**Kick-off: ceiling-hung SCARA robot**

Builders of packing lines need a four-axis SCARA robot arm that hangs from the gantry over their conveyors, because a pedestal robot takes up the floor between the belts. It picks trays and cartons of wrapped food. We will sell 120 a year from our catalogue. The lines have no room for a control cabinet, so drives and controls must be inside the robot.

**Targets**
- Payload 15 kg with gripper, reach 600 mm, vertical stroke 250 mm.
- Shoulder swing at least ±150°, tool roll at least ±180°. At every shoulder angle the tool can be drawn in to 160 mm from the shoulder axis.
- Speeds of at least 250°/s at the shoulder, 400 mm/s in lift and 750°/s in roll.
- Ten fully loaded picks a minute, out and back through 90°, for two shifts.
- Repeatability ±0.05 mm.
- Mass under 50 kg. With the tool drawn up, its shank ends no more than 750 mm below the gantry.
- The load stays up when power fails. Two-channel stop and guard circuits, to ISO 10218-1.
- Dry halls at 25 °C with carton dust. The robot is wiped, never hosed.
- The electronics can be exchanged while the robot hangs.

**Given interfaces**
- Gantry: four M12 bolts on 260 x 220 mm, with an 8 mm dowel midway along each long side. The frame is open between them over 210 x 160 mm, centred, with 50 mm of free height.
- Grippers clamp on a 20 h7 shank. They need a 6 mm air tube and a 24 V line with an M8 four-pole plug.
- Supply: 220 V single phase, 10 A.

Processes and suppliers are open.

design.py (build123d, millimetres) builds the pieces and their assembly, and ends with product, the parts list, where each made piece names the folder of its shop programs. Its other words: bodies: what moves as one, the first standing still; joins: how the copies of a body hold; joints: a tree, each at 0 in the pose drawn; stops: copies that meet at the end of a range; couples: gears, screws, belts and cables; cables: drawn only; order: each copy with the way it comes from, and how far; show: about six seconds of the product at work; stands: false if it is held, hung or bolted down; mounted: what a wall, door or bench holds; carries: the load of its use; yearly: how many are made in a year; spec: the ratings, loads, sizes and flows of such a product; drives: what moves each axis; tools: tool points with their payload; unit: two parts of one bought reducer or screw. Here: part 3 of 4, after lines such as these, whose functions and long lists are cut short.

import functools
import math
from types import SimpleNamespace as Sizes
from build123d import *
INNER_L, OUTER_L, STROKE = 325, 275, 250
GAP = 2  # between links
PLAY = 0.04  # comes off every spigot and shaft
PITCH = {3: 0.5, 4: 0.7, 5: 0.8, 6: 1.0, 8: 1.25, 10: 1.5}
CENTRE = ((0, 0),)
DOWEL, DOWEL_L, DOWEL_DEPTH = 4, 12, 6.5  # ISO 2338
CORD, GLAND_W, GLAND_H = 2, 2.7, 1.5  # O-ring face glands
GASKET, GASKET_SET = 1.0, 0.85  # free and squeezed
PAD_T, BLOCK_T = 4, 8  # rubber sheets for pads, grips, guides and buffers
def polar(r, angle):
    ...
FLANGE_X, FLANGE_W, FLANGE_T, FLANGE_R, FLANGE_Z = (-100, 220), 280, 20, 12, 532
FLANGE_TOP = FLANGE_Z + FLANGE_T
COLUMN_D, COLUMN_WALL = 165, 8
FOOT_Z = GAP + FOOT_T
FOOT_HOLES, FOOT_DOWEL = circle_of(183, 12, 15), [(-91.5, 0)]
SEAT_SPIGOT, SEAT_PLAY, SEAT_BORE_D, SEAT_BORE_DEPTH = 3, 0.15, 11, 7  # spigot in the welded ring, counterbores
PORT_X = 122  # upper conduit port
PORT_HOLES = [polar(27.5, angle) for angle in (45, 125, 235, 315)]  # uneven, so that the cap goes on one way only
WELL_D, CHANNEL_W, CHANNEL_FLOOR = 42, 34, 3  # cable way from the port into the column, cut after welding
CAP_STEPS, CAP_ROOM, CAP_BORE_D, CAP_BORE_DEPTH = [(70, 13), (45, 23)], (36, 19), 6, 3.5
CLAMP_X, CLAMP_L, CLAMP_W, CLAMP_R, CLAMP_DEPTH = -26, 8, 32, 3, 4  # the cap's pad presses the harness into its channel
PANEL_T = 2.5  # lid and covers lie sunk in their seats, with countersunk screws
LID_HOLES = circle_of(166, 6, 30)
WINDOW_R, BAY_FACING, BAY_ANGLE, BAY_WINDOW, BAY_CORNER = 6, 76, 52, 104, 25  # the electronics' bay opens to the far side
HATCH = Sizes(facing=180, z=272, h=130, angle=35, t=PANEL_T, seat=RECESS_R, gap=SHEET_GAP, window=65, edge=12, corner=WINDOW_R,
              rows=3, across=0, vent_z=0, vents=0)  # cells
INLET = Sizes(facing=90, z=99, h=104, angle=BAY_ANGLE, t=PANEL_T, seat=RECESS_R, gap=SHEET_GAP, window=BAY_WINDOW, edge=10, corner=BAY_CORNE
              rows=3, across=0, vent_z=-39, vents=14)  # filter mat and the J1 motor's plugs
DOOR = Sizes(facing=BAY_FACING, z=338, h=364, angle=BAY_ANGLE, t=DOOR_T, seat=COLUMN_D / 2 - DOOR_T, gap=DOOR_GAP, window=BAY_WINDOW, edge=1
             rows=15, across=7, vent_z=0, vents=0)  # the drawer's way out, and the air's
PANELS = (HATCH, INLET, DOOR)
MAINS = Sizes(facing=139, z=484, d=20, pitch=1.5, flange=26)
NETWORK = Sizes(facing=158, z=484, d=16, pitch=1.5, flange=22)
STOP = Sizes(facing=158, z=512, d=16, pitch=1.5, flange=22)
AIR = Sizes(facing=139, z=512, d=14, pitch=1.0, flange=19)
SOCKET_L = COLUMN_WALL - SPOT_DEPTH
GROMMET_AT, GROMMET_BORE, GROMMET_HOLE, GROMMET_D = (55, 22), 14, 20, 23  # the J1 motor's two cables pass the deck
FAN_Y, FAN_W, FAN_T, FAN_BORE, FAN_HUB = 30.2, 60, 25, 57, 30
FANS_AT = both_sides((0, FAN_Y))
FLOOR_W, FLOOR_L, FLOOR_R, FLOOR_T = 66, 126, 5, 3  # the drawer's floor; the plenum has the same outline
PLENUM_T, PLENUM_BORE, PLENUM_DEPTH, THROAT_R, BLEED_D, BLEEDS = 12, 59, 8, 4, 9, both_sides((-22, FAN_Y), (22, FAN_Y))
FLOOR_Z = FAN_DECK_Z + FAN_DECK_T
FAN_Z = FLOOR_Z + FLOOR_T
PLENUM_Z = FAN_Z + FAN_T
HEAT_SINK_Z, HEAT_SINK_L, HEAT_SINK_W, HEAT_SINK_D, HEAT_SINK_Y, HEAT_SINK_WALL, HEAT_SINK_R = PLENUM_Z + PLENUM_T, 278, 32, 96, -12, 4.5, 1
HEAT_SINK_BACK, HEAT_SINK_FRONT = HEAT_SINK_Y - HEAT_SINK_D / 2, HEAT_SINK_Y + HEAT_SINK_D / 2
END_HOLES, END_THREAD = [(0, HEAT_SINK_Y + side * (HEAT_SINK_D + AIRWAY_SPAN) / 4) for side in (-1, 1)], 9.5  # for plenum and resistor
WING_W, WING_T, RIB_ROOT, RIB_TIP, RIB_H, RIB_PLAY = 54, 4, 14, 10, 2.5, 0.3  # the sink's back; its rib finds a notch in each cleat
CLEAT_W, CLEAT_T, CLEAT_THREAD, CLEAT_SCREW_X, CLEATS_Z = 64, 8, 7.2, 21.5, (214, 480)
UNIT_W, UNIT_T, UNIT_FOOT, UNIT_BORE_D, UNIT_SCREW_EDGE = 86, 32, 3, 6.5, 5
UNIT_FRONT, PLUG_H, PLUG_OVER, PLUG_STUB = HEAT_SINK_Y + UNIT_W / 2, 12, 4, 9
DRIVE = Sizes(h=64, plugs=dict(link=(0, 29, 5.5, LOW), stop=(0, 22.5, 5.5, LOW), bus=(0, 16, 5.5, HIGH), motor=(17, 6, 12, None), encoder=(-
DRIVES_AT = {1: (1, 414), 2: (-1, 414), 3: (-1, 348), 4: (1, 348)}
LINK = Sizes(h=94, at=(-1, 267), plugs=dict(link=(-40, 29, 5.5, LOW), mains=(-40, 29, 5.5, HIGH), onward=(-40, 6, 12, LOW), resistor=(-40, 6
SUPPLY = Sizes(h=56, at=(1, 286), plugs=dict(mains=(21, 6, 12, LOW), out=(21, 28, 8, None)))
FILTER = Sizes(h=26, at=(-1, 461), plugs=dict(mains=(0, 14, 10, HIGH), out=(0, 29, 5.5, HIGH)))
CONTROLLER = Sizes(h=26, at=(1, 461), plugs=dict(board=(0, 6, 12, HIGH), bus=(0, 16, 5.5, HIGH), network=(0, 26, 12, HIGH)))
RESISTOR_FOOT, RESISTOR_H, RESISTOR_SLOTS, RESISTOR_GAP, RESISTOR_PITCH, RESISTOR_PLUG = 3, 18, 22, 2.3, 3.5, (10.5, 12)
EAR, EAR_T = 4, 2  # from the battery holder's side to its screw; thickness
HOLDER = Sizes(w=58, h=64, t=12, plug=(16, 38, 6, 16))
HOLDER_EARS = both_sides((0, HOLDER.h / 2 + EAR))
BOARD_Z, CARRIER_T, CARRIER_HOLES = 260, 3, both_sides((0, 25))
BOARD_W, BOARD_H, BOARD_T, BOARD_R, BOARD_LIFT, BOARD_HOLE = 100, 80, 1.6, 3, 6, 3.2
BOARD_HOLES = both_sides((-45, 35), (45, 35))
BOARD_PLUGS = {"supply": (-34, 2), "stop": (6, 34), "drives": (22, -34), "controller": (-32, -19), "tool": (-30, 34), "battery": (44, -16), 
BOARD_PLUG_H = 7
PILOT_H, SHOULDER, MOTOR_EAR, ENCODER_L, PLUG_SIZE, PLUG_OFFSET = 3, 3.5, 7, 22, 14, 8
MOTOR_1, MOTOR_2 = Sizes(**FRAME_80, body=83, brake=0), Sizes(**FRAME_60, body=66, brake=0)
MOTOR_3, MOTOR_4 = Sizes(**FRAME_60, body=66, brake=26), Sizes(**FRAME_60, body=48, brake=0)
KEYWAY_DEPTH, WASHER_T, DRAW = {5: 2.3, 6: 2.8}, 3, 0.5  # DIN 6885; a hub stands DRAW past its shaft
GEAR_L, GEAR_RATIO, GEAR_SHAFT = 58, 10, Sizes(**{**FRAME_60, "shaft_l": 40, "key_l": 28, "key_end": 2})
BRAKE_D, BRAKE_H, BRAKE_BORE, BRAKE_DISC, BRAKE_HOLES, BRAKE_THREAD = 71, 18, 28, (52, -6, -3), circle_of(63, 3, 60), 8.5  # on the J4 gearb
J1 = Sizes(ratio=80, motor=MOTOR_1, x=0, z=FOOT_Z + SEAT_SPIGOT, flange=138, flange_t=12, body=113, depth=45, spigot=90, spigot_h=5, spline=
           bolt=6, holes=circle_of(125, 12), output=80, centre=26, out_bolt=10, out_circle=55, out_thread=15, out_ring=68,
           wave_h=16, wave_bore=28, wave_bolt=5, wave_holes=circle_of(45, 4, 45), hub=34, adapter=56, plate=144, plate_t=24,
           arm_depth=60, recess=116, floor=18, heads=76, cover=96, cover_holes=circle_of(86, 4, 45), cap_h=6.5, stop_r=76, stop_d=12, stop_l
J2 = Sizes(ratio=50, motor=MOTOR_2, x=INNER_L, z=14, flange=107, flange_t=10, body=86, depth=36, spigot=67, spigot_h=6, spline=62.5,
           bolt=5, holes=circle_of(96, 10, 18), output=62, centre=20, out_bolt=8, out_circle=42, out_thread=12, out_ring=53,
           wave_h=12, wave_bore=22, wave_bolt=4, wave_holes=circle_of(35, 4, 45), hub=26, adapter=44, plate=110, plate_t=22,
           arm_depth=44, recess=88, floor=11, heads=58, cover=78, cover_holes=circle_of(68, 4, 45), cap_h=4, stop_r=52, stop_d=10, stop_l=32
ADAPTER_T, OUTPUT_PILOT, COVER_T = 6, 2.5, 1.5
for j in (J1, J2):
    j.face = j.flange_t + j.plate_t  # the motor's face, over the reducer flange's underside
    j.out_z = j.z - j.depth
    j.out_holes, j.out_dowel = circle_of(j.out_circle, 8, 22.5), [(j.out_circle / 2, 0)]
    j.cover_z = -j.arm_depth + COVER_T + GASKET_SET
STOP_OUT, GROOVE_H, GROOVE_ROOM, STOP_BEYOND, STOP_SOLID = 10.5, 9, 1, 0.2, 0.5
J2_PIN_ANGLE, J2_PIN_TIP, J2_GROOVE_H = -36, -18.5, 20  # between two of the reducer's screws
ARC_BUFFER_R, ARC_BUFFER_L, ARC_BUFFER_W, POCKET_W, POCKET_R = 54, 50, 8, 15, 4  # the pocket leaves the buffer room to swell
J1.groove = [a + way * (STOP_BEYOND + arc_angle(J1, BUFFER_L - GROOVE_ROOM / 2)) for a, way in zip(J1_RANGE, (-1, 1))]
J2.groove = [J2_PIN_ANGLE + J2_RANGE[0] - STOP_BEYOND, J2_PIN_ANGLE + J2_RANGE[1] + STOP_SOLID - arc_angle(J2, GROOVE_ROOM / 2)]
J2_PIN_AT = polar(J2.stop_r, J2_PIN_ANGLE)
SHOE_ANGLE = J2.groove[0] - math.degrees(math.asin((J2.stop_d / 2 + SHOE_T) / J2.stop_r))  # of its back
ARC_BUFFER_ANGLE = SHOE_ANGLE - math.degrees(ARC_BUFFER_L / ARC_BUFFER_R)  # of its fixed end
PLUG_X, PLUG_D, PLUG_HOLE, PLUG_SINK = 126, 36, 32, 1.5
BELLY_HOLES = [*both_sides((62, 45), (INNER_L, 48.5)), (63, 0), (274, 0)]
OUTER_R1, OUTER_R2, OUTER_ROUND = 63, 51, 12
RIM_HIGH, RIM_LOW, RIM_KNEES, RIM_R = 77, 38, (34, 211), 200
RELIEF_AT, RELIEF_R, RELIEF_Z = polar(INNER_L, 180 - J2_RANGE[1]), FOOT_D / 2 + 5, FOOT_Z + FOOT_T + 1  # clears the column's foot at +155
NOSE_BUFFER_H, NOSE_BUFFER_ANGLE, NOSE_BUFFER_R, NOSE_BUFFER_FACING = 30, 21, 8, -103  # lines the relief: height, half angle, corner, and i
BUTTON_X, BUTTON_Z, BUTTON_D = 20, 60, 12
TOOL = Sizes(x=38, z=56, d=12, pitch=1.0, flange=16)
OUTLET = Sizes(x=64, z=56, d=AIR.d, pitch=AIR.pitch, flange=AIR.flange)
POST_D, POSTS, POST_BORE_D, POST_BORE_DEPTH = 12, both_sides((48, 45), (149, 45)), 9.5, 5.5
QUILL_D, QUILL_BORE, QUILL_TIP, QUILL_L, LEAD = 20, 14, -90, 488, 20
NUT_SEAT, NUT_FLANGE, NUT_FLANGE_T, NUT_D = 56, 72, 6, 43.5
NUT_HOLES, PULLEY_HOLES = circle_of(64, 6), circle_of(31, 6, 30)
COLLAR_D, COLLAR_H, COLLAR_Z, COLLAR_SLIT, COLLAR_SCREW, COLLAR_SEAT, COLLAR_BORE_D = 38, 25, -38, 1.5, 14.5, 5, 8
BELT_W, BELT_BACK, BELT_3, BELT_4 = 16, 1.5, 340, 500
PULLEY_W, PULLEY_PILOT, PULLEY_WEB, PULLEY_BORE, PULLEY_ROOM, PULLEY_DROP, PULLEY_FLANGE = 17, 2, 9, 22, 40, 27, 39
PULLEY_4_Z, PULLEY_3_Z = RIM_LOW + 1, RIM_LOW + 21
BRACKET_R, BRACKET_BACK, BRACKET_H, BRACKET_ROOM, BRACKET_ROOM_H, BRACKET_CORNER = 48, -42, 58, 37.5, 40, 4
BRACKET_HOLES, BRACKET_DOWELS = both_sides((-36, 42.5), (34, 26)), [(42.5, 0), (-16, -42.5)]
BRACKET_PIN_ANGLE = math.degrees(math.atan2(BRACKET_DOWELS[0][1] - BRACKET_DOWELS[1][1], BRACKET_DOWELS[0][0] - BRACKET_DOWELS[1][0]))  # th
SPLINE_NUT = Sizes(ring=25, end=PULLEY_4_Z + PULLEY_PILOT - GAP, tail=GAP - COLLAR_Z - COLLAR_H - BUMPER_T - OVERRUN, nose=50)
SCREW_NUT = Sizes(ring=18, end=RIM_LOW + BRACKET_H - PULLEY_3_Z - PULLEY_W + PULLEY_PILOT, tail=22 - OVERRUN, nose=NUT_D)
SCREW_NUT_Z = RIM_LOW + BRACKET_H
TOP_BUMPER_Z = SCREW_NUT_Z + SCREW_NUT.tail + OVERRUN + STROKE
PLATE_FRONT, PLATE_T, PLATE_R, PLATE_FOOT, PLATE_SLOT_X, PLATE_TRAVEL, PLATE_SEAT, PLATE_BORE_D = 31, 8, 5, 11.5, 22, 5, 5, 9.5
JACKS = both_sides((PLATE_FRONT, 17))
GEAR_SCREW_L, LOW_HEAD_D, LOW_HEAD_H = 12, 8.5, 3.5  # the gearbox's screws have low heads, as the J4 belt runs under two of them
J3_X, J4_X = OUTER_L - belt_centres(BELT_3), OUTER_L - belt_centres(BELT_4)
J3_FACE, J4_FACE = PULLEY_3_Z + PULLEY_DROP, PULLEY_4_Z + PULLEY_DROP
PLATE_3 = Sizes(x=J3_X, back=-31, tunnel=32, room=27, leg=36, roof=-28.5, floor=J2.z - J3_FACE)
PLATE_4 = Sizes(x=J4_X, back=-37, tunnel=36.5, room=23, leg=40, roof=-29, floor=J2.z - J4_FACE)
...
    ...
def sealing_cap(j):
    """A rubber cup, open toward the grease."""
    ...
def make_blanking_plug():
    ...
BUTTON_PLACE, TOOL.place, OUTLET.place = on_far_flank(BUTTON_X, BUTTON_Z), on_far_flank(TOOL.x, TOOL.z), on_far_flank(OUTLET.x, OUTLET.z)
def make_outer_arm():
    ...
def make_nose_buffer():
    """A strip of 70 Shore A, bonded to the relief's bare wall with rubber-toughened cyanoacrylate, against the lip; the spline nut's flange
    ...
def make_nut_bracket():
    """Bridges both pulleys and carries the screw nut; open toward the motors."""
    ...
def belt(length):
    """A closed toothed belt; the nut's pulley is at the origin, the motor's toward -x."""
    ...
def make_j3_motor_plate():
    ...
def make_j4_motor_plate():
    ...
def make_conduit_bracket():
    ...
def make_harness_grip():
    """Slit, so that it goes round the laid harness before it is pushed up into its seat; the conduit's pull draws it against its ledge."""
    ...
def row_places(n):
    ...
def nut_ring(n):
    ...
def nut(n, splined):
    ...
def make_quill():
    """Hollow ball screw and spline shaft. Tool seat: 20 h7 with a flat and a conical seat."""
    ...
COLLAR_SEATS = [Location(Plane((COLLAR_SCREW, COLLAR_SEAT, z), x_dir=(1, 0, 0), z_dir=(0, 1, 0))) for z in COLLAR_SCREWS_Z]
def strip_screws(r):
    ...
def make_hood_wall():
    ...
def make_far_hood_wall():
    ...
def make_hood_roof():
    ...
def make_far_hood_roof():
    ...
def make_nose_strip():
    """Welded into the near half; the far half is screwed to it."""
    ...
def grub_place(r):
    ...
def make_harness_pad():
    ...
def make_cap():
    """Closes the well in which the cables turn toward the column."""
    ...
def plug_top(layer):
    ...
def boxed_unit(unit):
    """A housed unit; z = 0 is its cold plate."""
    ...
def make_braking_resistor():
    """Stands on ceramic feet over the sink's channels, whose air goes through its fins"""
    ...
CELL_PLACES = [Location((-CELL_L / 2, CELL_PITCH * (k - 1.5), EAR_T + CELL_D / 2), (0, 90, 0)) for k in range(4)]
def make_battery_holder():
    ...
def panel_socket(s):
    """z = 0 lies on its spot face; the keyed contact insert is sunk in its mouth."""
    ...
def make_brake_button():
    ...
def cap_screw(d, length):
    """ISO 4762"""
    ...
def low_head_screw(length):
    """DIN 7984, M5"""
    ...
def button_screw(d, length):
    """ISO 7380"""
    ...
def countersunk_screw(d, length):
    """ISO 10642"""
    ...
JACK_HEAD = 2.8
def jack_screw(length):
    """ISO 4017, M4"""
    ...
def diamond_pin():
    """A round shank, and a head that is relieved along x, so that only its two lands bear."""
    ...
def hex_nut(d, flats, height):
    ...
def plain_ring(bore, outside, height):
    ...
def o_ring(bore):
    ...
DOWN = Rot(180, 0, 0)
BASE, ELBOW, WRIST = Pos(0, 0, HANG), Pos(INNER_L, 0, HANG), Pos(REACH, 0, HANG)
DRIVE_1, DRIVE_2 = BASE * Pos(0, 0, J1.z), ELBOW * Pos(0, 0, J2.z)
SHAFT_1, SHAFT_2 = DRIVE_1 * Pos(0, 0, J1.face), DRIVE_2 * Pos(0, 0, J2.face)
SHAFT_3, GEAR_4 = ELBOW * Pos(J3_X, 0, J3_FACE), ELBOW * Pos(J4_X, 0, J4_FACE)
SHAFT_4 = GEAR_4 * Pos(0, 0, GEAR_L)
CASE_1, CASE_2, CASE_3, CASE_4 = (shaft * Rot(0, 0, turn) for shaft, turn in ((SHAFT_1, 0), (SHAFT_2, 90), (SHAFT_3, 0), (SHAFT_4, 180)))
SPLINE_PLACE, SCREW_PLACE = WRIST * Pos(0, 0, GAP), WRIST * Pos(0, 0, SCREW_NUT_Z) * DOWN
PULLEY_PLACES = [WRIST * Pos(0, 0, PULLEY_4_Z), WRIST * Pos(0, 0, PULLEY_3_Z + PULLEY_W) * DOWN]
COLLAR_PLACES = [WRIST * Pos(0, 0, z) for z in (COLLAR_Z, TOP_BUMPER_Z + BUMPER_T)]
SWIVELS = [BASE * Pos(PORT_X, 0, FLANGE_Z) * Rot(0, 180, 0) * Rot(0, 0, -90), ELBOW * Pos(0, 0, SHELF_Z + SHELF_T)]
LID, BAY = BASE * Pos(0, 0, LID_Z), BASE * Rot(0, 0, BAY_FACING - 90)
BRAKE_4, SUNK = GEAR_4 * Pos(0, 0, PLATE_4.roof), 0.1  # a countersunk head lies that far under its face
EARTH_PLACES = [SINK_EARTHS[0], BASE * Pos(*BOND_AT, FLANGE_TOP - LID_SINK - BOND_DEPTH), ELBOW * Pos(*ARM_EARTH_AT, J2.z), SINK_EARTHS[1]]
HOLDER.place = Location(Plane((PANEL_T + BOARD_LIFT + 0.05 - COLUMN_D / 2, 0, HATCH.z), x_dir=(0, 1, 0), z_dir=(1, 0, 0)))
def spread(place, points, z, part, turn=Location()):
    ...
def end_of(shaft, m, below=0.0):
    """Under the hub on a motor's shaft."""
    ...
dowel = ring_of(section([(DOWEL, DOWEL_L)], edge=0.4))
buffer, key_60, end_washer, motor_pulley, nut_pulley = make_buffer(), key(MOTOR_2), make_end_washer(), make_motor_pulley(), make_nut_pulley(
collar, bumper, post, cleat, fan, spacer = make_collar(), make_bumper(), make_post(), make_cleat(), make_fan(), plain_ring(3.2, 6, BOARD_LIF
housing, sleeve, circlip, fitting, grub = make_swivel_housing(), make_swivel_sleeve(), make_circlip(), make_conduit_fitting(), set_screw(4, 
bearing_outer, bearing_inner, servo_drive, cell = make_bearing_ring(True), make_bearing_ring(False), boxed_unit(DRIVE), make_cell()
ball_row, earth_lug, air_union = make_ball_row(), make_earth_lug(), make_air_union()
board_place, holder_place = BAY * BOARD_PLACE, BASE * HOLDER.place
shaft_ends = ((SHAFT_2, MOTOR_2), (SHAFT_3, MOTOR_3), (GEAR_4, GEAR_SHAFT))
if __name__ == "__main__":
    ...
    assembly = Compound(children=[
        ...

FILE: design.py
        BASE * panel_place(INLET) * make_inlet_cover(),  # Inlet cover-1
        BASE * panel_place(INLET) * make_filter_mat(),  # Filter mat-1
        BASE * panel_place(DOOR) * make_door(),  # Door-1
        *[BASE * panel_place(p) * place * countersunk_screw(3, 8) for p in PANELS for place in on_panel(COLUMN_D / 2 - SUNK, panel_holes(p))],  # Hatch screw
        BASE * Pos(PORT_X, 0, FLANGE_TOP) * make_cap(),  # Cap-1
        BASE * Pos(PORT_X + CLAMP_X, 0, FLANGE_TOP + CLAMP_DEPTH - BLOCK_T) * make_harness_pad(),  # Harness pad-1
        *spread(BASE * Pos(PORT_X, 0, FLANGE_TOP), PORT_HOLES, CAP_STEPS[0][1] - CAP_BORE_DEPTH, cap_screw(3, 35)),  # Cap screw
        LID * Pos(0, 0, -GASKET) * make_lid_gasket(),  # Lid gasket-1
        LID * make_lid(),  # Lid-1
        *spread(LID, LID_HOLES, PANEL_T - SUNK, countersunk_screw(3, 10)),  # Lid screw
        BASE * socket_place(MAINS) * panel_socket(MAINS),  # Mains socket-1
        BASE * socket_place(STOP) * panel_socket(STOP),  # Stop socket-1
        BASE * socket_place(NETWORK) * panel_socket(NETWORK),  # Network socket-1
        BASE * socket_place(AIR) * air_union,  # Air inlet-1
        BAY * Pos(0, 0, FAN_Z) * DOWN * make_drawer_floor(),  # Drawer floor-1
        *spread(BAY, FANS_AT, FAN_Z, fan),  # Fan
        *spread(BAY, FAN_SCREWS, FLOOR_Z + SUNK, countersunk_screw(3, 35), DOWN),  # Fan screw
        BAY * Pos(0, 0, PLENUM_Z) * make_plenum(),  # Plenum-1
        *spread(BAY, END_HOLES, PLENUM_Z + PLENUM_DEPTH, cap_screw(3, 12), DOWN),  # Plenum screw
        BAY * Pos(0, 0, HEAT_SINK_Z) * make_heat_sink(),  # Heat sink-1
        *[BAY * place * cap_screw(4, 10) for z in CLEATS_Z for place in on_back(HEAT_SINK_BACK + WING_T, z)],  # Drawer screw
        *[BAY * on_flank(*at) * servo_drive for at in DRIVES_AT.values()],  # Servo drive
        BAY * on_flank(*FILTER.at) * boxed_unit(FILTER),  # Mains filter-1

        BAY * on_flank(*CONTROLLER.at) * boxed_unit(CONTROLLER),  # Controller-1
        BAY * on_flank(*SUPPLY.at) * boxed_unit(SUPPLY),  # Power supply-1
        BAY * on_flank(*LINK.at) * boxed_unit(LINK),  # Link supply-1
        *[BAY * place * Pos(0, 0, UNIT_FOOT) * cap_screw(3, 8) for place in UNIT_SCREWS],  # Unit screw
        BAY * Pos(0, 0, HEAT_SINK_Z + HEAT_SINK_L) * make_braking_resistor(),  # Braking resistor-1
        *spread(BAY, END_HOLES, HEAT_SINK_Z + HEAT_SINK_L + RESISTOR_FOOT + EAR_T, cap_screw(3, 12)),  # Resistor screw
        BAY * CARRIER_PLACE * make_board_carrier(),  # Board carrier-1
        *spread(BAY * CARRIER_PLACE, CARRIER_HOLES, CARRIER_T - SUNK, countersunk_screw(3, 10)),  # Carrier screw
        holder_place * make_battery_holder(),  # Battery holder-1
        *[holder_place * place * cell for place in CELL_PLACES],  # Cell
        *[BASE * panel_place(HATCH) * place * countersunk_screw(3, 16) for place in on_panel(COLUMN_D / 2 - SUNK, HOLDER_EARS)],  # Holder screw
        *spread(holder_place, HOLDER_EARS, EAR_T, hex_nut(3, 5.5, 2.4), Rot(0, 0, 30)),  # Holder nut
        *spread(board_place, BOARD_HOLES, 0, spacer),  # Board spacer
        *spread(holder_place, HOLDER_EARS, -BOARD_LIFT, spacer),  # Board spacer
        board_place * Pos(0, 0, BOARD_LIFT) * make_stop_board(),  # Stop board-1
        *spread(board_place, BOARD_HOLES, BOARD_LIFT + BOARD_T + 0.5, cap_screw(3, 12)),  # Board screw
        *spread(board_place, BOARD_HOLES, BOARD_LIFT + BOARD_T, plain_ring(3.2, 7, 0.5)),  # Board washer
        *[place * earth_lug for place in EARTH_PLACES],  # Earth lug
        *[place * Pos(0, 0, 0.8) * cap_screw(4, 5) for place in EARTH_PLACES],  # Earth screw

        BASE * Pos(0, 0, GAP) * make_j1_seat(),  # J1 seat-1
        *spread(BASE, FOOT_HOLES, GAP + SEAT_BORE_DEPTH, cap_screw(6, 20), DOWN),  # Seat screw
        BASE * Pos(*FOOT_DOWEL[0], FOOT_Z - DOWEL_DEPTH) * dowel,  # Dowel-1
        *[BASE * place * buffer for place in BUFFER_PLACES],  # Buffer
        DRIVE_1 * circular_spline(J1),  # J1 circular spline-1
        DRIVE_1 * bearing_outer_ring(J1),  # J1 bearing outer ring-1
        DRIVE_1 * output_seal(J1),  # J1 output seal-1
        DRIVE_1 * bearing_inner_ring(J1),  # J1 bearing inner ring-1
        DRIVE_1 * flexspline(J1),  # J1 flexspline-1
        DRIVE_1 * wave_generator(J1),  # J1 wave generator-1
        DRIVE_1 * Pos(0, 0, J1.flange_t) * make_j1_wave_adapter(),  # J1 wave adapter-1
        *spread(DRIVE_1, J1.wave_holes, J1.flange_t + ADAPTER_T, cap_screw(5, 16)),  # J1 adapter screw
        DRIVE_1 * Pos(0, 0, J1.flange_t + GLAND_H / 2) * o_ring(J1.spigot),  # J1 input ring-1
        DRIVE_1 * Pos(0, 0, GLAND_H / 2 - J1.depth) * o_ring(J1.out_ring),  # J1 output ring-1
        DRIVE_1 * Pos(0, 0, J1.flange_t) * make_j1_motor_flange(),  # J1 motor flange-1
        *spread(SHAFT_1, J1.holes, 0, cap_screw(6, 50)),  # J1 reducer screw
        CASE_1 * motor_case(MOTOR_1),  # J1 motor-1
        CASE_1 * motor_encoder(MOTOR_1),  # J1 encoder-1
        SHAFT_1 * motor_rotor(MOTOR_1),  # J1 rotor-1
        SHAFT_1 * key_at(MOTOR_1) * key(MOTOR_1),  # J1 key-1
        *spread(SHAFT_1, motor_holes(MOTOR_1), MOTOR_EAR, cap_screw(6, 16)),  # J1 motor screw
        end_of(SHAFT_1, MOTOR_1) * make_j1_end_washer(),  # J1 end washer-1
        end_of(SHAFT_1, MOTOR_1, WASHER_T) * cap_screw(6, 16),  # J1 end screw-1

        BASE * make_inner_arm(),  # Inner arm-1
        BASE * Pos(*J1.out_dowel[0], J1.out_z - DOWEL_DEPTH) * diamond_pin(),  # Diamond pin-1
        ELBOW * Pos(*J2.out_dowel[0], J2.out_z - DOWEL_DEPTH) * diamond_pin(),  # Diamond pin-2
        *spread(BASE, J1.out_holes, J1.out_z - J1.floor, cap_screw(10, 30), DOWN),  # J1 output screw
        *spread(ELBOW, J2.out_holes, J2.out_z - J2.floor, cap_screw(8, 20), DOWN),  # J2 output screw
        BASE * Pos(J1.stop_r, 0, STOP_OUT - J1.stop_l) * make_j1_stop_pin(),  # J1 stop pin-1
        ELBOW * Pos(0, 0, -J2_GROOVE_H) * Rot(0, 0, ARC_BUFFER_ANGLE) * make_j2_buffer(),  # J2 buffer-1
        ELBOW * Rot(0, 0, SHOE_ANGLE) * Pos(ARC_BUFFER_R, 0, -J2_GROOVE_H / 2) * Rot(-90, 0, 0) * make_buffer_shoe(),  # Buffer shoe-1
        BASE * Pos(0, 0, J1.out_z - J1.floor) * sealing_cap(J1),  # J1 sealing cap-1
        ELBOW * Pos(0, 0, J2.out_z - J2.floor) * sealing_cap(J2),  # J2 sealing cap-1
        BASE * Pos(PLUG_X, 0, 0) * make_blanking_plug(),  # Blanking plug-1
        BASE * Pos(0, 0, J1.cover_z - GASKET) * make_j1_gasket(),  # J1 gasket-1
        ELBOW * Pos(0, 0, J2.cover_z - GASKET) * make_j2_gasket(),  # J2 gasket-1
        BASE * Pos(0, 0, -J1.arm_depth) * make_j1_cover(),  # J1 cover-1
        ELBOW * Pos(0, 0, -J2.arm_depth) * make_j2_cover(),  # J2 cover-1
        *[screw for j in (J1, J2) for screw in spread(BASE, shifted(j.cover_holes, j.x), -j.arm_depth, button_screw(3, 8), DOWN)],  # Cover screw
        BASE * make_belly_cover(),  # Belly cover-1
        *[BASE * Pos(x, y, belly_z(x) - COVER_T) * DOWN * button_screw(4, 10) for x, y in BELLY_HOLES],  # Belly screw

        ELBOW * make_outer_arm(),  # Outer arm-1
        ELBOW * Pos(*J2_PIN_AT, J2_PIN_TIP) * make_j2_stop_pin(),  # J2 stop pin-1
        ELBOW * Pos(*RELIEF_AT, RELIEF_Z - NOSE_BUFFER_H / 2) * Rot(0, 0, NOSE_BUFFER_FACING - 180) * make_nose_buffer(),  # Nose buffer-1
        ELBOW * BUTTON_PLACE * make_brake_button(),  # Brake button-1
        ELBOW * TOOL.place * panel_socket(TOOL),  # Tool socket-1
        ELBOW * OUTLET.place * air_union,  # Air outlet-1
        DRIVE_2 * circular_spline(J2),  # J2 circular spline-1
        DRIVE_2 * bearing_outer_ring(J2),  # J2 bearing outer ring-1
        DRIVE_2 * output_seal(J2),  # J2 output seal-1
        DRIVE_2 * bearing_inner_ring(J2),  # J2 bearing inner ring-1
        DRIVE_2 * flexspline(J2),  # J2 flexspline-1
        DRIVE_2 * wave_generator(J2),  # J2 wave generator-1
        DRIVE_2 * Pos(0, 0, J2.flange_t) * make_j2_wave_adapter(),  # J2 wave adapter-1
        *spread(DRIVE_2, J2.wave_holes, J2.flange_t + ADAPTER_T, cap_screw(4, 16)),  # J2 adapter screw
        DRIVE_2 * Pos(0, 0, J2.flange_t + GLAND_H / 2) * o_ring(J2.spigot),  # J2 input ring-1
        DRIVE_2 * Pos(0, 0, GLAND_H / 2 - J2.depth) * o_ring(J2.out_ring),  # J2 output ring-1
        DRIVE_2 * Pos(0, 0, J2.flange_t) * make_j2_motor_flange(),  # J2 motor flange-1
        *spread(SHAFT_2, J2.holes, 0, cap_screw(5, 40)),  # J2 reducer screw
        CASE_2 * motor_case(MOTOR_2),  # J2 motor-1
        CASE_2 * motor_encoder(MOTOR_2),  # J2 encoder-1
        SHAFT_2 * motor_rotor(MOTOR_2),  # J2 rotor-1
        *spread(SHAFT_2, motor_holes(MOTOR_2), MOTOR_EAR, cap_screw(5, 16)),  # J2 motor screw
        *[shaft * key_at(MOTOR_2) * key_60 for shaft in (SHAFT_2, SHAFT_3, SHAFT_4)],  # Key
        GEAR_4 * key_at(GEAR_SHAFT) * key(GEAR_SHAFT),  # J4 key-1
        *[end_of(shaft, m) * end_washer for shaft, m in shaft_ends],  # End washer
        *[end_of(shaft, m, WASHER_T) * cap_screw(5, 16) for shaft, m in shaft_ends],  # End screw

        SPLINE_PLACE * nut_ring(SPLINE_NUT),  # Spline nut ring-1
        SPLINE_PLACE * nut(SPLINE_NUT, True),  # Spline nut-1
        SCREW_PLACE * nut_ring(SCREW_NUT),  # Screw nut ring-1
        SCREW_PLACE * nut(SCREW_NUT, False),  # Screw nut-1
        *[place * row * ball_row for place, n in ((SPLINE_PLACE, SPLINE_NUT), (SCREW_PLACE, SCREW_NUT)) for row in row_places(n)],  # Bearing ball row
        *[screw for place in (SPLINE_PLACE, SCREW_PLACE) for screw in spread(place, NUT_HOLES, -NUT_FLANGE_T, cap_screw(4, 16), DOWN)],  # Nut flange screw
        *[place * nut_pulley for place in PULLEY_PLACES],  # Nut pulley
        *[screw for place in PULLEY_PLACES for screw in spread(place, PULLEY_HOLES, PULLEY_WEB, cap_screw(4, 16))],  # Pulley screw
        WRIST * Pos(0, 0, RIM_LOW) * make_nut_bracket(),  # Nut bracket-1
        WRIST * Pos(*BRACKET_DOWELS[0], RIM_LOW - DOWEL_DEPTH) * dowel,  # Dowel-2
        WRIST * Pos(*BRACKET_DOWELS[1], RIM_LOW - DOWEL_DEPTH) * Rot(0, 0, BRACKET_PIN_ANGLE) * diamond_pin(),  # Diamond pin-3
        *spread(WRIST, BRACKET_HOLES, SCREW_NUT_Z, cap_screw(5, 70)),  # Bracket screw
        WRIST * Pos(0, 0, QUILL_TIP) * make_quill(),  # Quill-1
        *[place * collar for place in COLLAR_PLACES],  # Collar
        *[place * seat * cap_screw(4, 12) for place in COLLAR_PLACES for seat in COLLAR_SEATS],  # Collar screw
        *[WRIST * Pos(0, 0, z) * bumper for z in (COLLAR_Z + COLLAR_H, TOP_BUMPER_Z)],  # Bumper

        SHAFT_3 * make_j3_motor_plate(),  # J3 motor plate-1
        GEAR_4 * make_j4_motor_plate(),  # J4 motor plate-1
        *spread(ELBOW, PLATE_SCREWS, J2.z + PLATE_T, plain_ring(5.3, 10, 1)),  # Plate washer
        *spread(ELBOW, PLATE_SCREWS[4:], J2.z + PLATE_T + 1, cap_screw(5, 20)),  # J3 plate screw
        *spread(ELBOW, PLATE_SCREWS[:4], J2.z + PLATE_T + 1, cap_screw(5, 20)),  # J4 plate screw
        *spread(WRIST, [(BRACKET_BACK - JACK_HEAD, y) for _, y in JACKS], J3_FACE - PLATE_T / 2, jack_screw(20), Rot(0, 90, 0)),  # J3 jack screw
        *spread(ELBOW, [(J3_X + PLATE_3.back - JACK_HEAD, y) for _, y in JACKS], J4_FACE - PLATE_T / 2, jack_screw(25), Rot(0, 90, 0)),  # J4 jack screw
        CASE_3 * motor_case(MOTOR_3),  # J3 motor-1
        CASE_3 * motor_brake(MOTOR_3),  # J3 brake-1
        CASE_3 * motor_encoder(MOTOR_3),  # J3 encoder-1
        SHAFT_3 * motor_rotor(MOTOR_3),  # J3 rotor-1
        *spread(SHAFT_3, motor_holes(MOTOR_3), MOTOR_EAR, cap_screw(5, 16)),  # J3 motor screw
        GEAR_4 * make_gear_case(),  # J4 gear case-1
        GEAR_4 * make_gear_carrier(),  # J4 gear carrier-1
        GEAR_4 * make_gear_sun(),  # J4 gear sun-1
        *spread(GEAR_4, motor_holes(MOTOR_4), -PLATE_SEAT, low_head_screw(GEAR_SCREW_L), DOWN),  # J4 gear screw
        BRAKE_4 * make_j4_brake(),  # J4 brake-1
        BRAKE_4 * make_j4_brake_disc(),  # J4 brake disc-1
        *spread(BRAKE_4, BRAKE_HOLES, -BRAKE_H, cap_screw(4, 25), DOWN),  # Brake screw
        CASE_4 * motor_case(MOTOR_4),  # J4 motor-1
        CASE_4 * motor_encoder(MOTOR_4),  # J4 encoder-1
        SHAFT_4 * motor_rotor(MOTOR_4),  # J4 rotor-1
        *spread(SHAFT_4, motor_holes(MOTOR_4), MOTOR_EAR, cap_screw(5, 16)),  # J4 motor screw
        *[shaft * motor_pulley for shaft in (SHAFT_3, GEAR_4)],  # Motor pulley
        WRIST * Pos(0, 0, PULLEY_3_Z + (PULLEY_W - BELT_W) / 2) * belt(BELT_3),  # J3 belt-1
        WRIST * Pos(0, 0, PULLEY_4_Z + (PULLEY_W - BELT_W) / 2) * belt(BELT_4),  # J4 belt-1

        *spread(ELBOW, POSTS, J2.z, post),  # Post
        *spread(ELBOW, POSTS, GAP + POST_BORE_DEPTH, cap_screw(5, 16), DOWN),  # Post screw
        ELBOW * Pos(0, 0, SHELF_Z) * make_conduit_bracket(),  # Conduit bracket-1
        ELBOW * Pos(0, 0, SHELF_Z) * make_harness_grip(),  # Harness grip-1
        *spread(ELBOW, POSTS, SHELF_Z + SHELF_T - SUNK, countersunk_screw(5, 16)),  # Shelf screw
        *[place * housing for place in SWIVELS],  # Swivel housing
        *[place * Pos(0, 0, BEARING_Z) * bearing_outer for place in SWIVELS],  # Swivel bearing outer
        *[place * Pos(0, 0, BEARING_Z) * bearing_inner for place in SWIVELS],  # Swivel bearing inner
        *[place * grub_place(BEARING_D / 2 + 6) * grub for place in SWIVELS],  # Swivel set screw
        *[place * sleeve for place in SWIVELS],  # Swivel sleeve
        *[place * Pos(0, 0, BEARING_Z - CLIP_T - 0.05) * circlip for place in SWIVELS],  # Circlip
        *[place * Pos(0, 0, SLEEVE_L) * fitting for place in SWIVELS],  # Conduit fitting
        *spread(SWIVELS[1], SWIVEL_HOLES, -SHELF_T, cap_screw(3, 12), DOWN),  # Swivel screw
        ELBOW * make_hood_wall(),  # Hood wall-1
        ELBOW * make_hood_roof(),  # Hood roof-1
        WRIST * make_nose_strip(),  # Nose strip-1
        ELBOW * make_far_hood_wall(),  # Far hood wall-1
        ELBOW * make_far_hood_roof(),  # Far hood roof-1
        *[ELBOW * place * button_screw(3, 6) for place in strip_screws(OUTER_R2)],  # Strip screw
        *spread(ELBOW, HOOD_SCREWS, DECK_Z, cap_screw(4, 8)),  # Hood screw
    ])


# ================================================================ cables
def run(body, origin, corners, radius):
    """Points along straight runs between corners, which are bent to that radius."""
    p = [(origin * Pos(*c)).position for c in corners]
    ways = [(b - a).normalized() for a, b in zip(p, p[1:])]
    points = [(p[0], ways[0])]
    for corner, a, b in zip(p[1:], ways, ways[1:]):
        half = math.radians(a.get_angle(b)) / 2
        leg = radius * math.tan(half)
        points.append((corner - a * leg, a))
        if half > 0.5:
            points.append((corner + (b - a).normalized() * radius * (1 / math.cos(half) - 1), (a + b).normalized()))
        points.append((corner + b * leg, b))
    kept = [q for k, q in enumerate(points) if k == 0 or min((q[0] - points[k - 1][0]).length, (q[0] - p[-1]).length) > 0.3]
    return [[body, [round(v, 3) for v in at], [round(v, 4) for v in way]] for at, way in [*kept, (p[-1], ways[-1])]]


def cable(d, finish, *stretches):
    return {"d": d, "finish": finish, "through": [point for stretch in stretches for point in stretch]}


def column_cable(d, finish, *corners):
    return cable(d, finish, run("frame", BASE, corners, BEND * d))


def bay_cable(d, finish, *corners):
    return column_cable(d, finish, *from_bay(*corners))


def arm_cable(d, finish, *corners):
    return cable(d, finish, run("outer arm", ELBOW, corners, BEND * d))


BEND = 3.05  # the least radius of a fixed cable, in diameters
UP, DOWNWARD, PLUS_X, MINUS_X = (0, 1), (0, -1), (1, 0), (-1, 0)  # ways out of a plug, in the bay's x and z


def from_bay(*points):
    return [tuple((BASE.inverse() * BAY * Pos(*p)).position) for p in points]


def to_bay(*points):
    return [tuple((BAY.inverse() * BASE * Pos(*p)).position) for p in points]


def plug(unit, name, way=(0, 0), at=None):
    """Where a cable leaves a unit's plug, in the bay."""
    (side, z), (up, out, w, layer) = at or unit.at, unit.plugs[name]
    return side * (HEAT_SINK_W / 2 + out) + way[0] * w / 2, layer or plug_top(layer), z + side * up + way[1] * PLUG_H / 2


def drive_plug(axis, name, way=(0, 0)):
    return plug(DRIVE, name, way, DRIVES_AT[axis])


def board_plug(name, out=0.0):
    return tuple((BOARD_PLACE * Pos(*BOARD_PLUGS[name], BOARD_LIFT + BOARD_T + BOARD_PLUG_H + out)).position)


def onto_board(name, out):
    return board_plug(name, out), board_plug(name)


def from_socket(s, inward, across=0.0, up=0.0):
    """A lead's first two corners, from a socket's inner end."""
    return [tuple((socket_place(s) * Pos(up, across, -SOCKET_L - length)).position) for length in (0, inward)]


def lug_end(k, out=0.0):
    """In line with an earth lug's barrel."""
    return tuple(((ELBOW if k == 3 else BASE).inverse() * EARTH_PLACES[k - 1] * Pos(0, 12 + out, 2)).position)


def at_height(point, z):
    return point[0], point[1], z


def motor_entry(origin, case, m, encoder, way):
    """Where a cable that comes along way meets a motor's plug."""
    return tuple((origin.inverse() * case * Pos(plug_at(m, encoder))).position - Vector(way) * PLUG_SIZE / 2)


def out_of_drive(axis, encoder, y):
    """A motor's or encoder's cable leaves its drive toward the door, as far as y."""
    x, _, z = start = drive_plug(axis, "encoder" if encoder else "motor")
    return [start, (x, y, z)]


def j1_cable(encoder, y, z, *beside):
    """Round the drawer's corner, plumb from the height z through the deck and round the motor to its plug behind the inlet cover."""
    d, finish = (ENCODER_LEAD_D, "green rubber") if encoder else (MOTOR_LEAD_D, "orange rubber")
    through = GROMMET_AT[0], GROMMET_AT[1] + (1 if encoder else -1) * (GROMMET_BORE - d - 0.6) / 2
    first = from_bay(*out_of_drive(1, encoder, y), *beside, (*through, z))
    end = motor_entry(BASE, CASE_1, MOTOR_1, encoder, (-1, 0, 0))
    under = [at_height(first[-1], 140), (44, 50, 140), (24, *end[1:])] if encoder else [at_height(first[-1], end[2]), (52, *end[1:])]
    return column_cable(d, finish, *first, *under, end)


def drive_chain(d, finish, name, across):
    """Joins the two drives of each flank, and the flanks to each other at the height across."""
    way, pair = (UP, (2, 1)) if across > DRIVES_AT[1][1] else (DOWNWARD, (3, 4))
    a, b = (drive_plug(axis, name, way) for axis in pair)
    return [*(bay_cable(d, finish, drive_plug(low, name, UP), drive_plug(high, name, DOWNWARD)) for low, high in ((3, 2), (4, 1))),
            bay_cable(d, finish, a, at_height(a, across), at_height(b, across), b)]


def fan_wire(side, k, finish):
    """One of a fan's three wires: return, supply or tachometer. They run forward beside the fans, and up to the stop board."""
    place, z = 1.5 * side + k, PLENUM_Z - 10 - 3 * side
    lane, y = FLOOR_W / 2 + 5 + 1.6 * k, side * FAN_Y - 1.6 * k
    corner, end = ((x + 2.5 * place, *rest) for x, *rest in onto_board("fans", 12 + side))
    return bay_cable(1.5, finish, (FAN_W / 2, y, z), (lane, y, z), (lane, corner[1], z), corner, end)


UPPER_MOUTH, LOWER_MOUTH = FLANGE_Z - SLEEVE_L - FITTING_H, SHELF_Z + SHELF_T + SLEEVE_L + FITTING_H
LOW_Z = FLANGE_Z + CHANNEL_FLOOR + ENCODER_LEAD_D / 2 + 0.1  # the harness lies in its channel in two layers
HIGH_Z, ARM_LANE = LOW_Z + 7, 34.5


def conduit_stations():
    """Place and way of the conduit in its bow and at its lower end, each with the direction that was +x at its top."""
    bow = [(Vector(at), Vector(*polar(math.cos(math.radians(climb)), heading), math.sin(math.radians(climb)))) for at, heading, climb in CONDUIT_BOW]
    stations, before, across = [], Vector(0, 0, -1), Vector(1, 0, 0)
    for at, way in [*bow, (Vector(INNER_L, 0, LOWER_MOUTH), before)]:
        across = across.rotate(Axis((0, 0, 0), before.cross(way)), before.get_angle(way)).rotate(Axis((0, 0, 0), way), LAY)
        stations.append((at, way, across))
        before = way
    return stations


def in_conduit(u, v):
    """A line's points in the bow, and where it comes down over the elbow; u and v are its x and y at the top, from the middle."""
    *bow, (last, _) = [(at + across * u + across.cross(way) * v, way) for at, way, across in conduit_stations()]
    points = [["inner arm" if k else "frame", [round(c, 2) for c in at + BASE.position], [round(c, 3) for c in way]] for k, (at, way) in enumerate(bow)]
    return points, (last.X - INNER_L, last.Y)


def harness_line(d, finish, first, lane, z, sleeve, bundle, drop, last):
    """From the corners first in the column, along its lane of the channel, through its place in the upper sleeve and in the bundle,
    down to the height drop over the elbow, and on by the corners last."""
    bow, lower = in_conduit(*bundle)
    top, mouth = (PORT_X + sleeve[0], sleeve[1]), (PORT_X + bundle[0], bundle[1])
    turn = [(*top, z)] if lane == top[1] else [(PORT_X + 5, lane, z), (*top, z - 24)]
    upper = run("frame", BASE, [*first, *turn, (*top, UPPER_MOUTH + 24), (*mouth, UPPER_MOUTH + 8), (*mouth, UPPER_MOUTH)], BEND * d)
    return cable(d, finish, upper, bow, run("outer arm", ELBOW, [(*lower, LOWER_MOUTH), (*lower, drop), *last], BEND * d))

def motor_cable(axis, encoder, riser, lane, bundle):
    """Rises in front of the drawer, at riser."""
    d, finish = (ENCODER_LEAD_D, "green rubber") if encoder else (BRAKED_LEAD_D if axis == 3 else MOTOR_LEAD_D, "orange rubber")
    (start, corner), z = out_of_drive(axis, encoder, riser[1]), LOW_Z if encoder else HIGH_Z
    step = [(*riser, start[2] + 40)] * (riser[0] != start[0])
    first = [*from_bay(start, corner, *step, (*riser, z)), (53 + lane / 3, lane, z)]
    case, m = {2: (CASE_2, MOTOR_2), 3: (CASE_3, MOTOR_3), 4: (CASE_4, MOTOR_4)}[axis]
    if axis == 2:
        end = motor_entry(ELBOW, case, m, encoder, (0, 0, -1))
        drop, last = SHELF_Z - (16 if encoder else 9), [at_height(end, SHELF_Z - 54), end]
    else:
        end = motor_entry(ELBOW, case, m, encoder, (1, 0, 0))
        drop, y = min(end[2], SHELF_Z - 20), math.copysign(ARM_LANE, end[1])
        last = [(36, y, drop), *[(end[0] - 45, y, drop), (end[0] - 15, y, end[2])] * encoder, (end[0], y, end[2])]
    return harness_line(d, finish, first, lane, z, (abs(lane) / 3 - 4.5 if encoder else abs(lane) / 6 + 3, lane), bundle, drop, last)


def tool_line(d, finish, first, lane, z, sleeve, bundle, drop, port, inward, *aside):
    """Passes over the J2 motor, by the corners aside, and comes down to its port on the far flank."""
    end, corner = (tuple((port.place * Pos(0, 0, -SOCKET_L - length)).position) for length in (0, inward))
    return harness_line(d, finish, first, lane, z, sleeve, bundle, drop, [*aside, at_height(corner, SHELF_Z - 48), corner, end])


BRAKE_TAP = motor_entry(ELBOW, CASE_3, MOTOR_3, False, (0, 0, 1))
BRAKE_LEAD = [(J4_X + x, y, J4_FACE + PLATE_4.roof - 12) for x, y in (polar(BRAKE_D / 2 + out, 42) for out in (14, 0))]
HOLDER_LEAD = to_bay((HOLDER.place * Pos(HOLDER.plug[0], HOLDER.plug[1] + HOLDER.plug[3] / 2, HOLDER.t / 2)).position)[0]
RESISTOR_LEAD = RESISTOR_PLUG[0], HEAT_SINK_FRONT, HEAT_SINK_Z + HEAT_SINK_L + RESISTOR_PLUG[1]


# ================================================================ product
def each(name, last, first=1):
    return [f"{name}-{k}" for k in range(first, last + 1)]


def one(*names):
    return [f"{name}-1" for name in names]


def made(material, finish, **more):
    return {"material": material, "finish": finish, **more}


def bought(name, finish, material, grams, threads=(), **more):
    return {"bought": name, "finish": finish, "material": material, "grams": grams, **({"threads": list(threads)} if threads else {}), **more}


def thread(male, d, z0, z1, at=CENTRE, pitch=None):
    return [{"male": male, "d": d, "pitch": pitch or PITCH[d], "from": [x, y, z0], "to": [x, y, z1]} for x, y in at]


def reducer_pieces(axis, j, name, grams):
    parts = ("circular spline", "bearing outer ring", "output seal", "bearing inner ring", "flexspline", "wave generator")
    threads = {"bearing inner ring": thread(False, j.out_bolt, -j.depth, j.out_thread - j.depth, j.out_holes),
               "wave generator": thread(False, j.wave_bolt, j.flange_t, j.flange_t - j.wave_h, j.wave_holes)}
    return {f"{axis} {part}": bought(name, *(("black rubber", "rubber NBR") if "seal" in part else ("steel", "bearing steel 100Cr6")), g, threads.get(part, ())) for part, g in zip(parts, grams)}


def servo_pieces(axis, m, name, case, rotor):
    return {f"{axis} motor": bought(name, "black paint", "aluminium 6063-T6", case),
            f"{axis} rotor": bought(name, "steel", "steel C45", rotor, thread(False, m.end_bolt, -m.shaft_l, 16 - m.shaft_l)),
            f"{axis} encoder": bought(name, "dark grey plastic", "PBT-GF30", 110),
            **({f"{axis} brake": bought(name, "blackened steel", "steel C45", 420)} if m.brake else {})}


def socket_piece(s, name, grams):
    return bought(name, "nickel", "brass C360", grams, thread(True, s.d, 0, -SOCKET_L, pitch=s.pitch))


def reducer_of(axis):
    return one(*(f"{axis} {part}" for part in ("circular spline", "bearing outer ring", "output seal", "bearing inner ring", "flexspline", "wave generator")))


def put(copies, way=None, travel=None, **more):
    return {"put": [copies] if isinstance(copies, str) else copies, **({"from": list(way), "travel": travel} if way else {}), **more}


ABOVE, BELOW, AHEAD, BEHIND, FAR, NEAR = (0, 0, 1), (0, 0, -1), (1, 0, 0), (-1, 0, 0), (0, 1, 0), (0, -1, 0)
TO_DOOR, BAY_PLUS_X, BAY_MINUS_X = ((*polar(1, BAY_FACING + turn), 0) for turn in (0, -90, 90))


def drive_steps(axis, j, key_copy, washer, screw):
    """A strain-wave drive is built up on its seat."""
    return [put(reducer_of(axis), ABOVE, 70), put(f"{axis} wave adapter-1", ABOVE, 40), put(each(f"{axis} adapter screw", 4), ABOVE, 40),
            put(f"{axis} input ring-1", ABOVE, 40), put(f"{axis} motor flange-1", ABOVE, 40), put(each(f"{axis} reducer screw", len(j.holes)), ABOVE, 60),
            {"group": f"{axis} servo", "steps": [put(one(f"{axis} motor", f"{axis} encoder", f"{axis} rotor")), put(key_copy, AHEAD, 15)]},
            put(f"@{axis} servo", ABOVE, 60), put(each(f"{axis} motor screw", 4), ABOVE, 120), put(washer, BELOW, 60), put(screw, BELOW, 70),
            put(f"{axis} output ring-1", BELOW, 10)]


def swivel_steps(k, out):
    back = tuple(-v for v in out)
    grub_way = tuple((SWIVELS[k - 1] * grub_place(1)).z_axis.direction)
    return [put(f"Swivel housing-{k}"), put([f"Swivel bearing outer-{k}", f"Swivel bearing inner-{k}"], back, 15), put(f"Swivel set screw-{k}", grub_way, 12),
            put(f"Swivel sleeve-{k}", out, 20), put(f"Circlip-{k}", back, 10), put(f"Conduit fitting-{k}", out, 15)]


def pulley_steps(k, axis, key_copy):
    """The belt is laid round its flanged pulley, and both go onto the shaft together."""
    return [put(key_copy, AHEAD, 8), {"group": f"{axis} belt", "steps": [put(f"Motor pulley-{k}"), put(f"{axis} belt-1", in_place="opened")]}, put(f"@{axis} belt", BELOW, 70)]


def end_steps(k):
    return [put(f"End washer-{k}", BELOW, 10), put(f"End screw-{k}", BELOW, 25)]


def panel_screw_steps():
    angles = [p.facing + angle for p in PANELS for angle, _ in panel_holes(p)]
    return [put([f"Hatch screw-{k}" for k, a in enumerate(angles, 1) if a == angle], (*polar(1, angle), 0), 20) for angle in sorted(set(angles))]


def hinge(name, on, moves, place, **more):
    return {"name": name, "type": "hinge", "on": on, "moves": moves, "at": list(place.position), "axis": [0, 0, 1], **more}


ALUMINIUM, SHEET, STAINLESS, GREY, BLACK = "aluminium 6061-T6", "aluminium 5052-H32", "stainless steel 304", "#8d8f91 paint", "#1c1d1f paint"
MADE = {
    "Top flange": made(ALUMINIUM, GREY), "Column tube": made(ALUMINIUM, GREY), "Foot ring": made(ALUMINIUM, GREY), "J1 seat": made(ALUMINIUM, GREY),
    "Hatch": made(STAINLESS, GREY), "Inlet cover": made(SHEET, GREY), "Door": made(SHEET, GREY), "Cap": made(ALUMINIUM, GREY), "Lid": made(STAINLESS, "stainless steel"),
    **{name: made("rubber EPDM", "black rubber") for name in ("Hatch gasket", "Inlet gasket", "Lid gasket")},
    **{name: made(SHEET, "aluminium") for name in ("Fan deck", "Cleat", "Drawer floor", "Board carrier", "Buffer shoe")},
    "Heat sink": made("aluminium 6063-T6", "aluminium"), "Plenum": made(ALUMINIUM, "aluminium"), "Stop board": made("FR4", "green plastic"),
    "J1 motor flange": made(ALUMINIUM, "aluminium"), "J2 motor flange": made(ALUMINIUM, "aluminium"),
    "J1 wave adapter": made("steel C45", "blackened steel"), "J2 wave adapter": made("steel C45", "blackened steel"),
    "J1 end washer": made("steel C45", "blackened steel"), "End washer": made("steel C45", "blackened steel"), "J1 stop pin": made("alloy steel 42CrMo4", "blackened steel"),
    "Inner arm": made(ALUMINIUM, BLACK), "Belly cover": made(STAINLESS, BLACK), "J1 cover": made(STAINLESS, "stainless steel"), "J2 cover": made(STAINLESS, "stainless steel"),
    "J1 gasket": made("rubber NBR", "black rubber"), "J2 gasket": made("rubber NBR", "black rubber"),
    "Outer arm": made(ALUMINIUM, BLACK), "Nut bracket": made(ALUMINIUM, "aluminium"),
    "J3 motor plate": made(ALUMINIUM, "aluminium"), "J4 motor plate": made(ALUMINIUM, "aluminium"), "Post": made(ALUMINIUM, "aluminium"), "Conduit bracket": made(ALUMINIUM, "aluminium"),
    "Collar": made(STAINLESS, "stainless steel"), "Bumper": made("rubber NBR", "grey rubber"),
    "Swivel housing": made(ALUMINIUM, GREY), "Swivel sleeve": made(ALUMINIUM, BLACK),
    **{name: made("rubber NBR", "black rubber") for name in ("Buffer", "Nose buffer", "Harness pad", "Harness grip")},
    **{name: made(SHEET, GREY) for name in ("Hood wall", "Hood roof", "Far hood wall", "Far hood roof", "Nose strip")},
}
STANDARD = {
    "ISO7380 M3x6": ["Strip screw"], "ISO7380 M3x8": ["Cover screw"], "ISO7380 M4x10": ["Belly screw"],
    "ISO10642 M3x8": ["Hatch screw"], "ISO10642 M3x10": ["Lid screw", "Carrier screw"], "ISO10642 M3x16": ["Holder screw"], "ISO10642 M3x35": ["Fan screw"], "ISO10642 M5x16": ["Shelf screw"],
    "ISO4762 M3x8": ["Unit screw"], "ISO4762 M3x12": ["Board screw", "Swivel screw", "Plenum screw", "Resistor screw"], "ISO4762 M3x35": ["Cap screw"],
    "ISO4762 M4x5": ["Earth screw"], "ISO4762 M4x8": ["Hood screw"], "ISO4762 M4x10": ["Drawer screw"], "ISO4762 M4x12": ["Collar screw"], "ISO4762 M4x16": ["J2 adapter screw", "Nut flange screw", "Pulley screw"],
    "ISO4762 M4x25": ["Brake screw"], "ISO4017 M4x20": ["J3 jack screw"], "ISO4017 M4x25": ["J4 jack screw"],
    "ISO4762 M5x16": ["J1 adapter screw", "J2 motor screw", "J3 motor screw", "J4 motor screw", "End screw", "Post screw"],
    "ISO4762 M5x20": ["J3 plate screw", "J4 plate screw"], "ISO4762 M5x40": ["J2 reducer screw"], "ISO4762 M5x70": ["Bracket screw"],
    "ISO4762 M6x16": ["J1 motor screw", "J1 end screw"], "ISO4762 M6x20": ["Seat screw"], "ISO4762 M6x50": ["J1 reducer screw"],
    "ISO4762 M8x20": ["J2 output screw"], "ISO4762 M10x30": ["J1 output screw"], "ISO4026 M4x6": ["Swivel set screw"],
    "ISO4032 M3": ["Holder nut"], "ISO7089 M3": ["Board washer"], "ISO7089 M5": ["Plate washer"], "ISO2338 4x12": ["Dowel"],
    "ORING 90x2": ["J1 input ring"], "ORING 68x2": ["J1 output ring"], "ORING 67x2": ["J2 input ring"], "ORING 53x2": ["J2 output ring"],
}
SCREW_SPLINE = "ball screw and spline set 20 x 20, hollow shaft, two rotary nuts"
PLANETARY = "planetary gearbox 60 frame 10:1, 20 N m"
SPRING_BRAKE = "spring-applied holding brake 24 V 11 W, 3.2 N m, 71 x 18, bore 14 with keyway"
BEARING_6807 = "ball bearing 6807-2RS 35 x 47 x 7"
AIR_UNION = "push-in bulkhead union for 6 mm tube"
BOUGHT = {
    **reducer_pieces("J1", J1, "strain wave reducer size 32, 80:1, with crossed-roller bearing", (1060, 830, 10, 700, 150, 450)),
    **reducer_pieces("J2", J2, "strain wave reducer size 25, 50:1, with crossed-roller bearing", (520, 360, 6, 330, 84, 200)),
    **servo_pieces("J1", MOTOR_1, "AC servo motor 220 V 750 W, 2.39 N m, 80 frame, 23-bit absolute encoder", 1500, 690),
    **servo_pieces("J2", MOTOR_2, "AC servo motor 220 V 400 W, 1.27 N m, 60 frame, 23-bit absolute encoder", 740, 350),
    **servo_pieces("J3", MOTOR_3, "AC servo motor 220 V 400 W, 1.27 N m, 60 frame, 24 V holding brake, 23-bit absolute encoder", 740, 400),
    **servo_pieces("J4", MOTOR_4, "AC servo motor 220 V 200 W, 0.64 N m, 60 frame, 23-bit absolute encoder", 480, 240),
    "J4 gear case": bought(PLANETARY, "aluminium", ALUMINIUM, 560, thread(False, 5, 0, 11, motor_holes(MOTOR_4)) + thread(False, 5, GEAR_L, GEAR_L - 12, motor_holes(MOTOR_4))),
    "J4 gear carrier": bought(PLANETARY, "steel", "alloy steel 42CrMo4", 260, thread(False, 5, -GEAR_SHAFT.shaft_l, 16 - GEAR_SHAFT.shaft_l)),
    "J4 gear sun": bought(PLANETARY, "steel", "alloy steel 42CrMo4", 90),
    "J4 gear screw": bought(f"low head socket cap screw DIN 7984 M5 x {GEAR_SCREW_L}", "blackened steel", "alloy steel 42CrMo4", 3, thread(True, 5, 0, -GEAR_SCREW_L)),
    "J4 brake": bought(SPRING_BRAKE, "blackened steel", "steel C45", 360), "J4 brake disc": bought(SPRING_BRAKE, "steel", "steel C45", 40),
    "Quill": bought(SCREW_SPLINE, "steel", "hardened shaft steel", 570),
    "Spline nut": bought(SCREW_SPLINE, "steel", "bearing steel 100Cr6", 470, thread(False, 4, SPLINE_NUT.end, SPLINE_NUT.end - 11, PULLEY_HOLES)),
    "Screw nut": bought(SCREW_SPLINE, "steel", "bearing steel 100Cr6", 410, thread(False, 4, SCREW_NUT.end, SCREW_NUT.end - 11, PULLEY_HOLES)),
    "Spline nut ring": bought(SCREW_SPLINE, "steel", "bearing steel 100Cr6", 290), "Screw nut ring": bought(SCREW_SPLINE, "steel", "bearing steel 100Cr6", 230),
    "Bearing ball row": bought(SCREW_SPLINE, "chrome", "bearing steel 100Cr6", 7),
    "Motor pulley": bought("timing pulley AT5, 22 teeth, for a 16 belt, flanged, bore 14 with keyway", "aluminium", ALUMINIUM, 40),
    "Nut pulley": bought("timing pulley AT5, 44 teeth, for a 16 belt, finish-bored for the nut", "aluminium", ALUMINIUM, 115),
    **{f"{axis} belt": bought(f"timing belt 16 AT5 / {length}, high-load polyurethane with steel cords", "blue rubber", "TPU", g) for axis, length, g in (("J3", BELT_3, 20), ("J4", BELT_4, 29))},
    "J1 key": bought("parallel key DIN 6885 A 6 x 6 x 20", "steel", "steel C45", 5), "Key": bought("parallel key DIN 6885 A 5 x 5 x 16", "steel", "steel C45", 3),
    "J4 key": bought("parallel key DIN 6885 A 5 x 5 x 28", "steel", "steel C45", 5),
    "Diamond pin": bought(f"hardened diamond locating pin {DOWEL} x {DOWEL_L}, press-fit shank p6, head {DOWEL - PLAY:g}", "steel", "bearing steel 100Cr6", 1),
    "J2 stop pin": bought(f"hardened dowel pin ISO 8734 {J2.stop_d} x {J2.stop_l}", "steel", "bearing steel 100Cr6", 19),
    "J2 buffer": bought(f"cast polyurethane spring bar, 90 Shore A, {ARC_BUFFER_W} x {J2_GROOVE_H} x {ARC_BUFFER_L}", "red rubber", "TPU", 10),
    **{f"{axis} sealing cap": bought(f"sealing cap {j.centre} x {j.cap_h}", "black rubber", "rubber NBR", g) for axis, j, g in (("J1", J1, 5), ("J2", J2, 2))},
    "Fan": bought("axial fan 60 x 60 x 25, 24 V 6 W, 60 m3/h, 200 Pa, with tachometer", "black plastic", "PBT-GF30", 90),
    "Filter mat": bought("air filter mat G3, open-cell, 5 thick", "dark grey plastic", "foam", 1),
    "Grommet": bought("grommet, bore 14, for a 20 hole in 5 mm sheet", "black rubber", "rubber EPDM", 3),
    "Blanking plug": bought("blanking plug for a 32 mm hole", "black rubber", "rubber EPDM", 4),
    "Swivel bearing outer": bought(BEARING_6807, "steel", "bearing steel 100Cr6", 16), "Swivel bearing inner": bought(BEARING_6807, "steel", "bearing steel 100Cr6", 13),
    "Circlip": bought("circlip DIN 471 35 x 1.5", "blackened steel", "spring steel", 4, flexible=True),
    "Conduit fitting": bought("straight fitting M32 x 1.5 for corrugated conduit 42", "black plastic", "PA6", 32, thread(True, SLEEVE_THREAD, 0, -SLEEVE_THREAD_L, pitch=1.5)),
    "Brake button": bought("push button M12, 24 V 2 A, momentary", "stainless steel", STAINLESS, 12, thread(True, BUTTON_D, 0, -10, pitch=1.0)),
    "Mains socket": socket_piece(MAINS, "panel socket M20, 3-pole, 250 V 16 A", 24), "Stop socket": socket_piece(STOP, "panel socket M16, 8-pole, for the stop, guard and reset circuit", 20),
    "Network socket": socket_piece(NETWORK, "panel socket M12 X-coded, Ethernet", 20), "Air inlet": socket_piece(AIR, AIR_UNION, 18),
    "Tool socket": socket_piece(TOOL, "panel socket M8, 4-pole, 24 V 3 A", 10), "Air outlet": socket_piece(OUTLET, AIR_UNION, 18),
    "Servo drive": bought("servo amplifier module for a 310 V DC link, 750 W, 15 A peak, cold plate, EtherCAT, safe stop 1 and safe torque off", "dark grey paint", ALUMINIUM, 380),
    "Link supply": bought("DC link supply 220 V to 310 V 2 kW, with contactor, soft start, 940 uF and brake chopper", "dark grey paint", ALUMINIUM, 450),
    "Mains filter": bought("mains filter 250 V 10 A with fuse", "zinc steel", "galvanised steel DX51D", 130),
    "Controller": bought("motion controller 24 V 8 W, EtherCAT master, Ethernet", "blue paint", ALUMINIUM, 160),
    "Power supply": bought("enclosed power supply 220 V to 24 V 3.7 A", "aluminium", "aluminium 5052-H32", 250),
    "Braking resistor": bought("finned braking resistor 50 ohm 150 W in forced air, on ceramic feet, with thermal switch", "gold paint", ALUMINIUM, 190),
    "Battery holder": bought("battery holder for four AA cells, each with its own lead", "black plastic", "PP", 22),
    "Cell": bought("lithium thionyl chloride cell ER14505, 3.6 V 2.4 Ah", "purple plastic", "steel DC01", 18),
    "Board spacer": bought("spacer sleeve 3.2 x 6 x 6", "white plastic", "PA6", 0.2), "Earth lug": bought("ring terminal M4, 1.5 mm2", "tin", "copper", 1),
}

product = {
    "name": "Ceiling SCARA robot",
    "yearly": 120,
    "pieces": {**{name: {"folder": name.lower().replace(" ", "_"), **piece} for name, piece in MADE.items()},
               **{name: {"bought": size} for size, names in STANDARD.items() for name in names}, **BOUGHT},
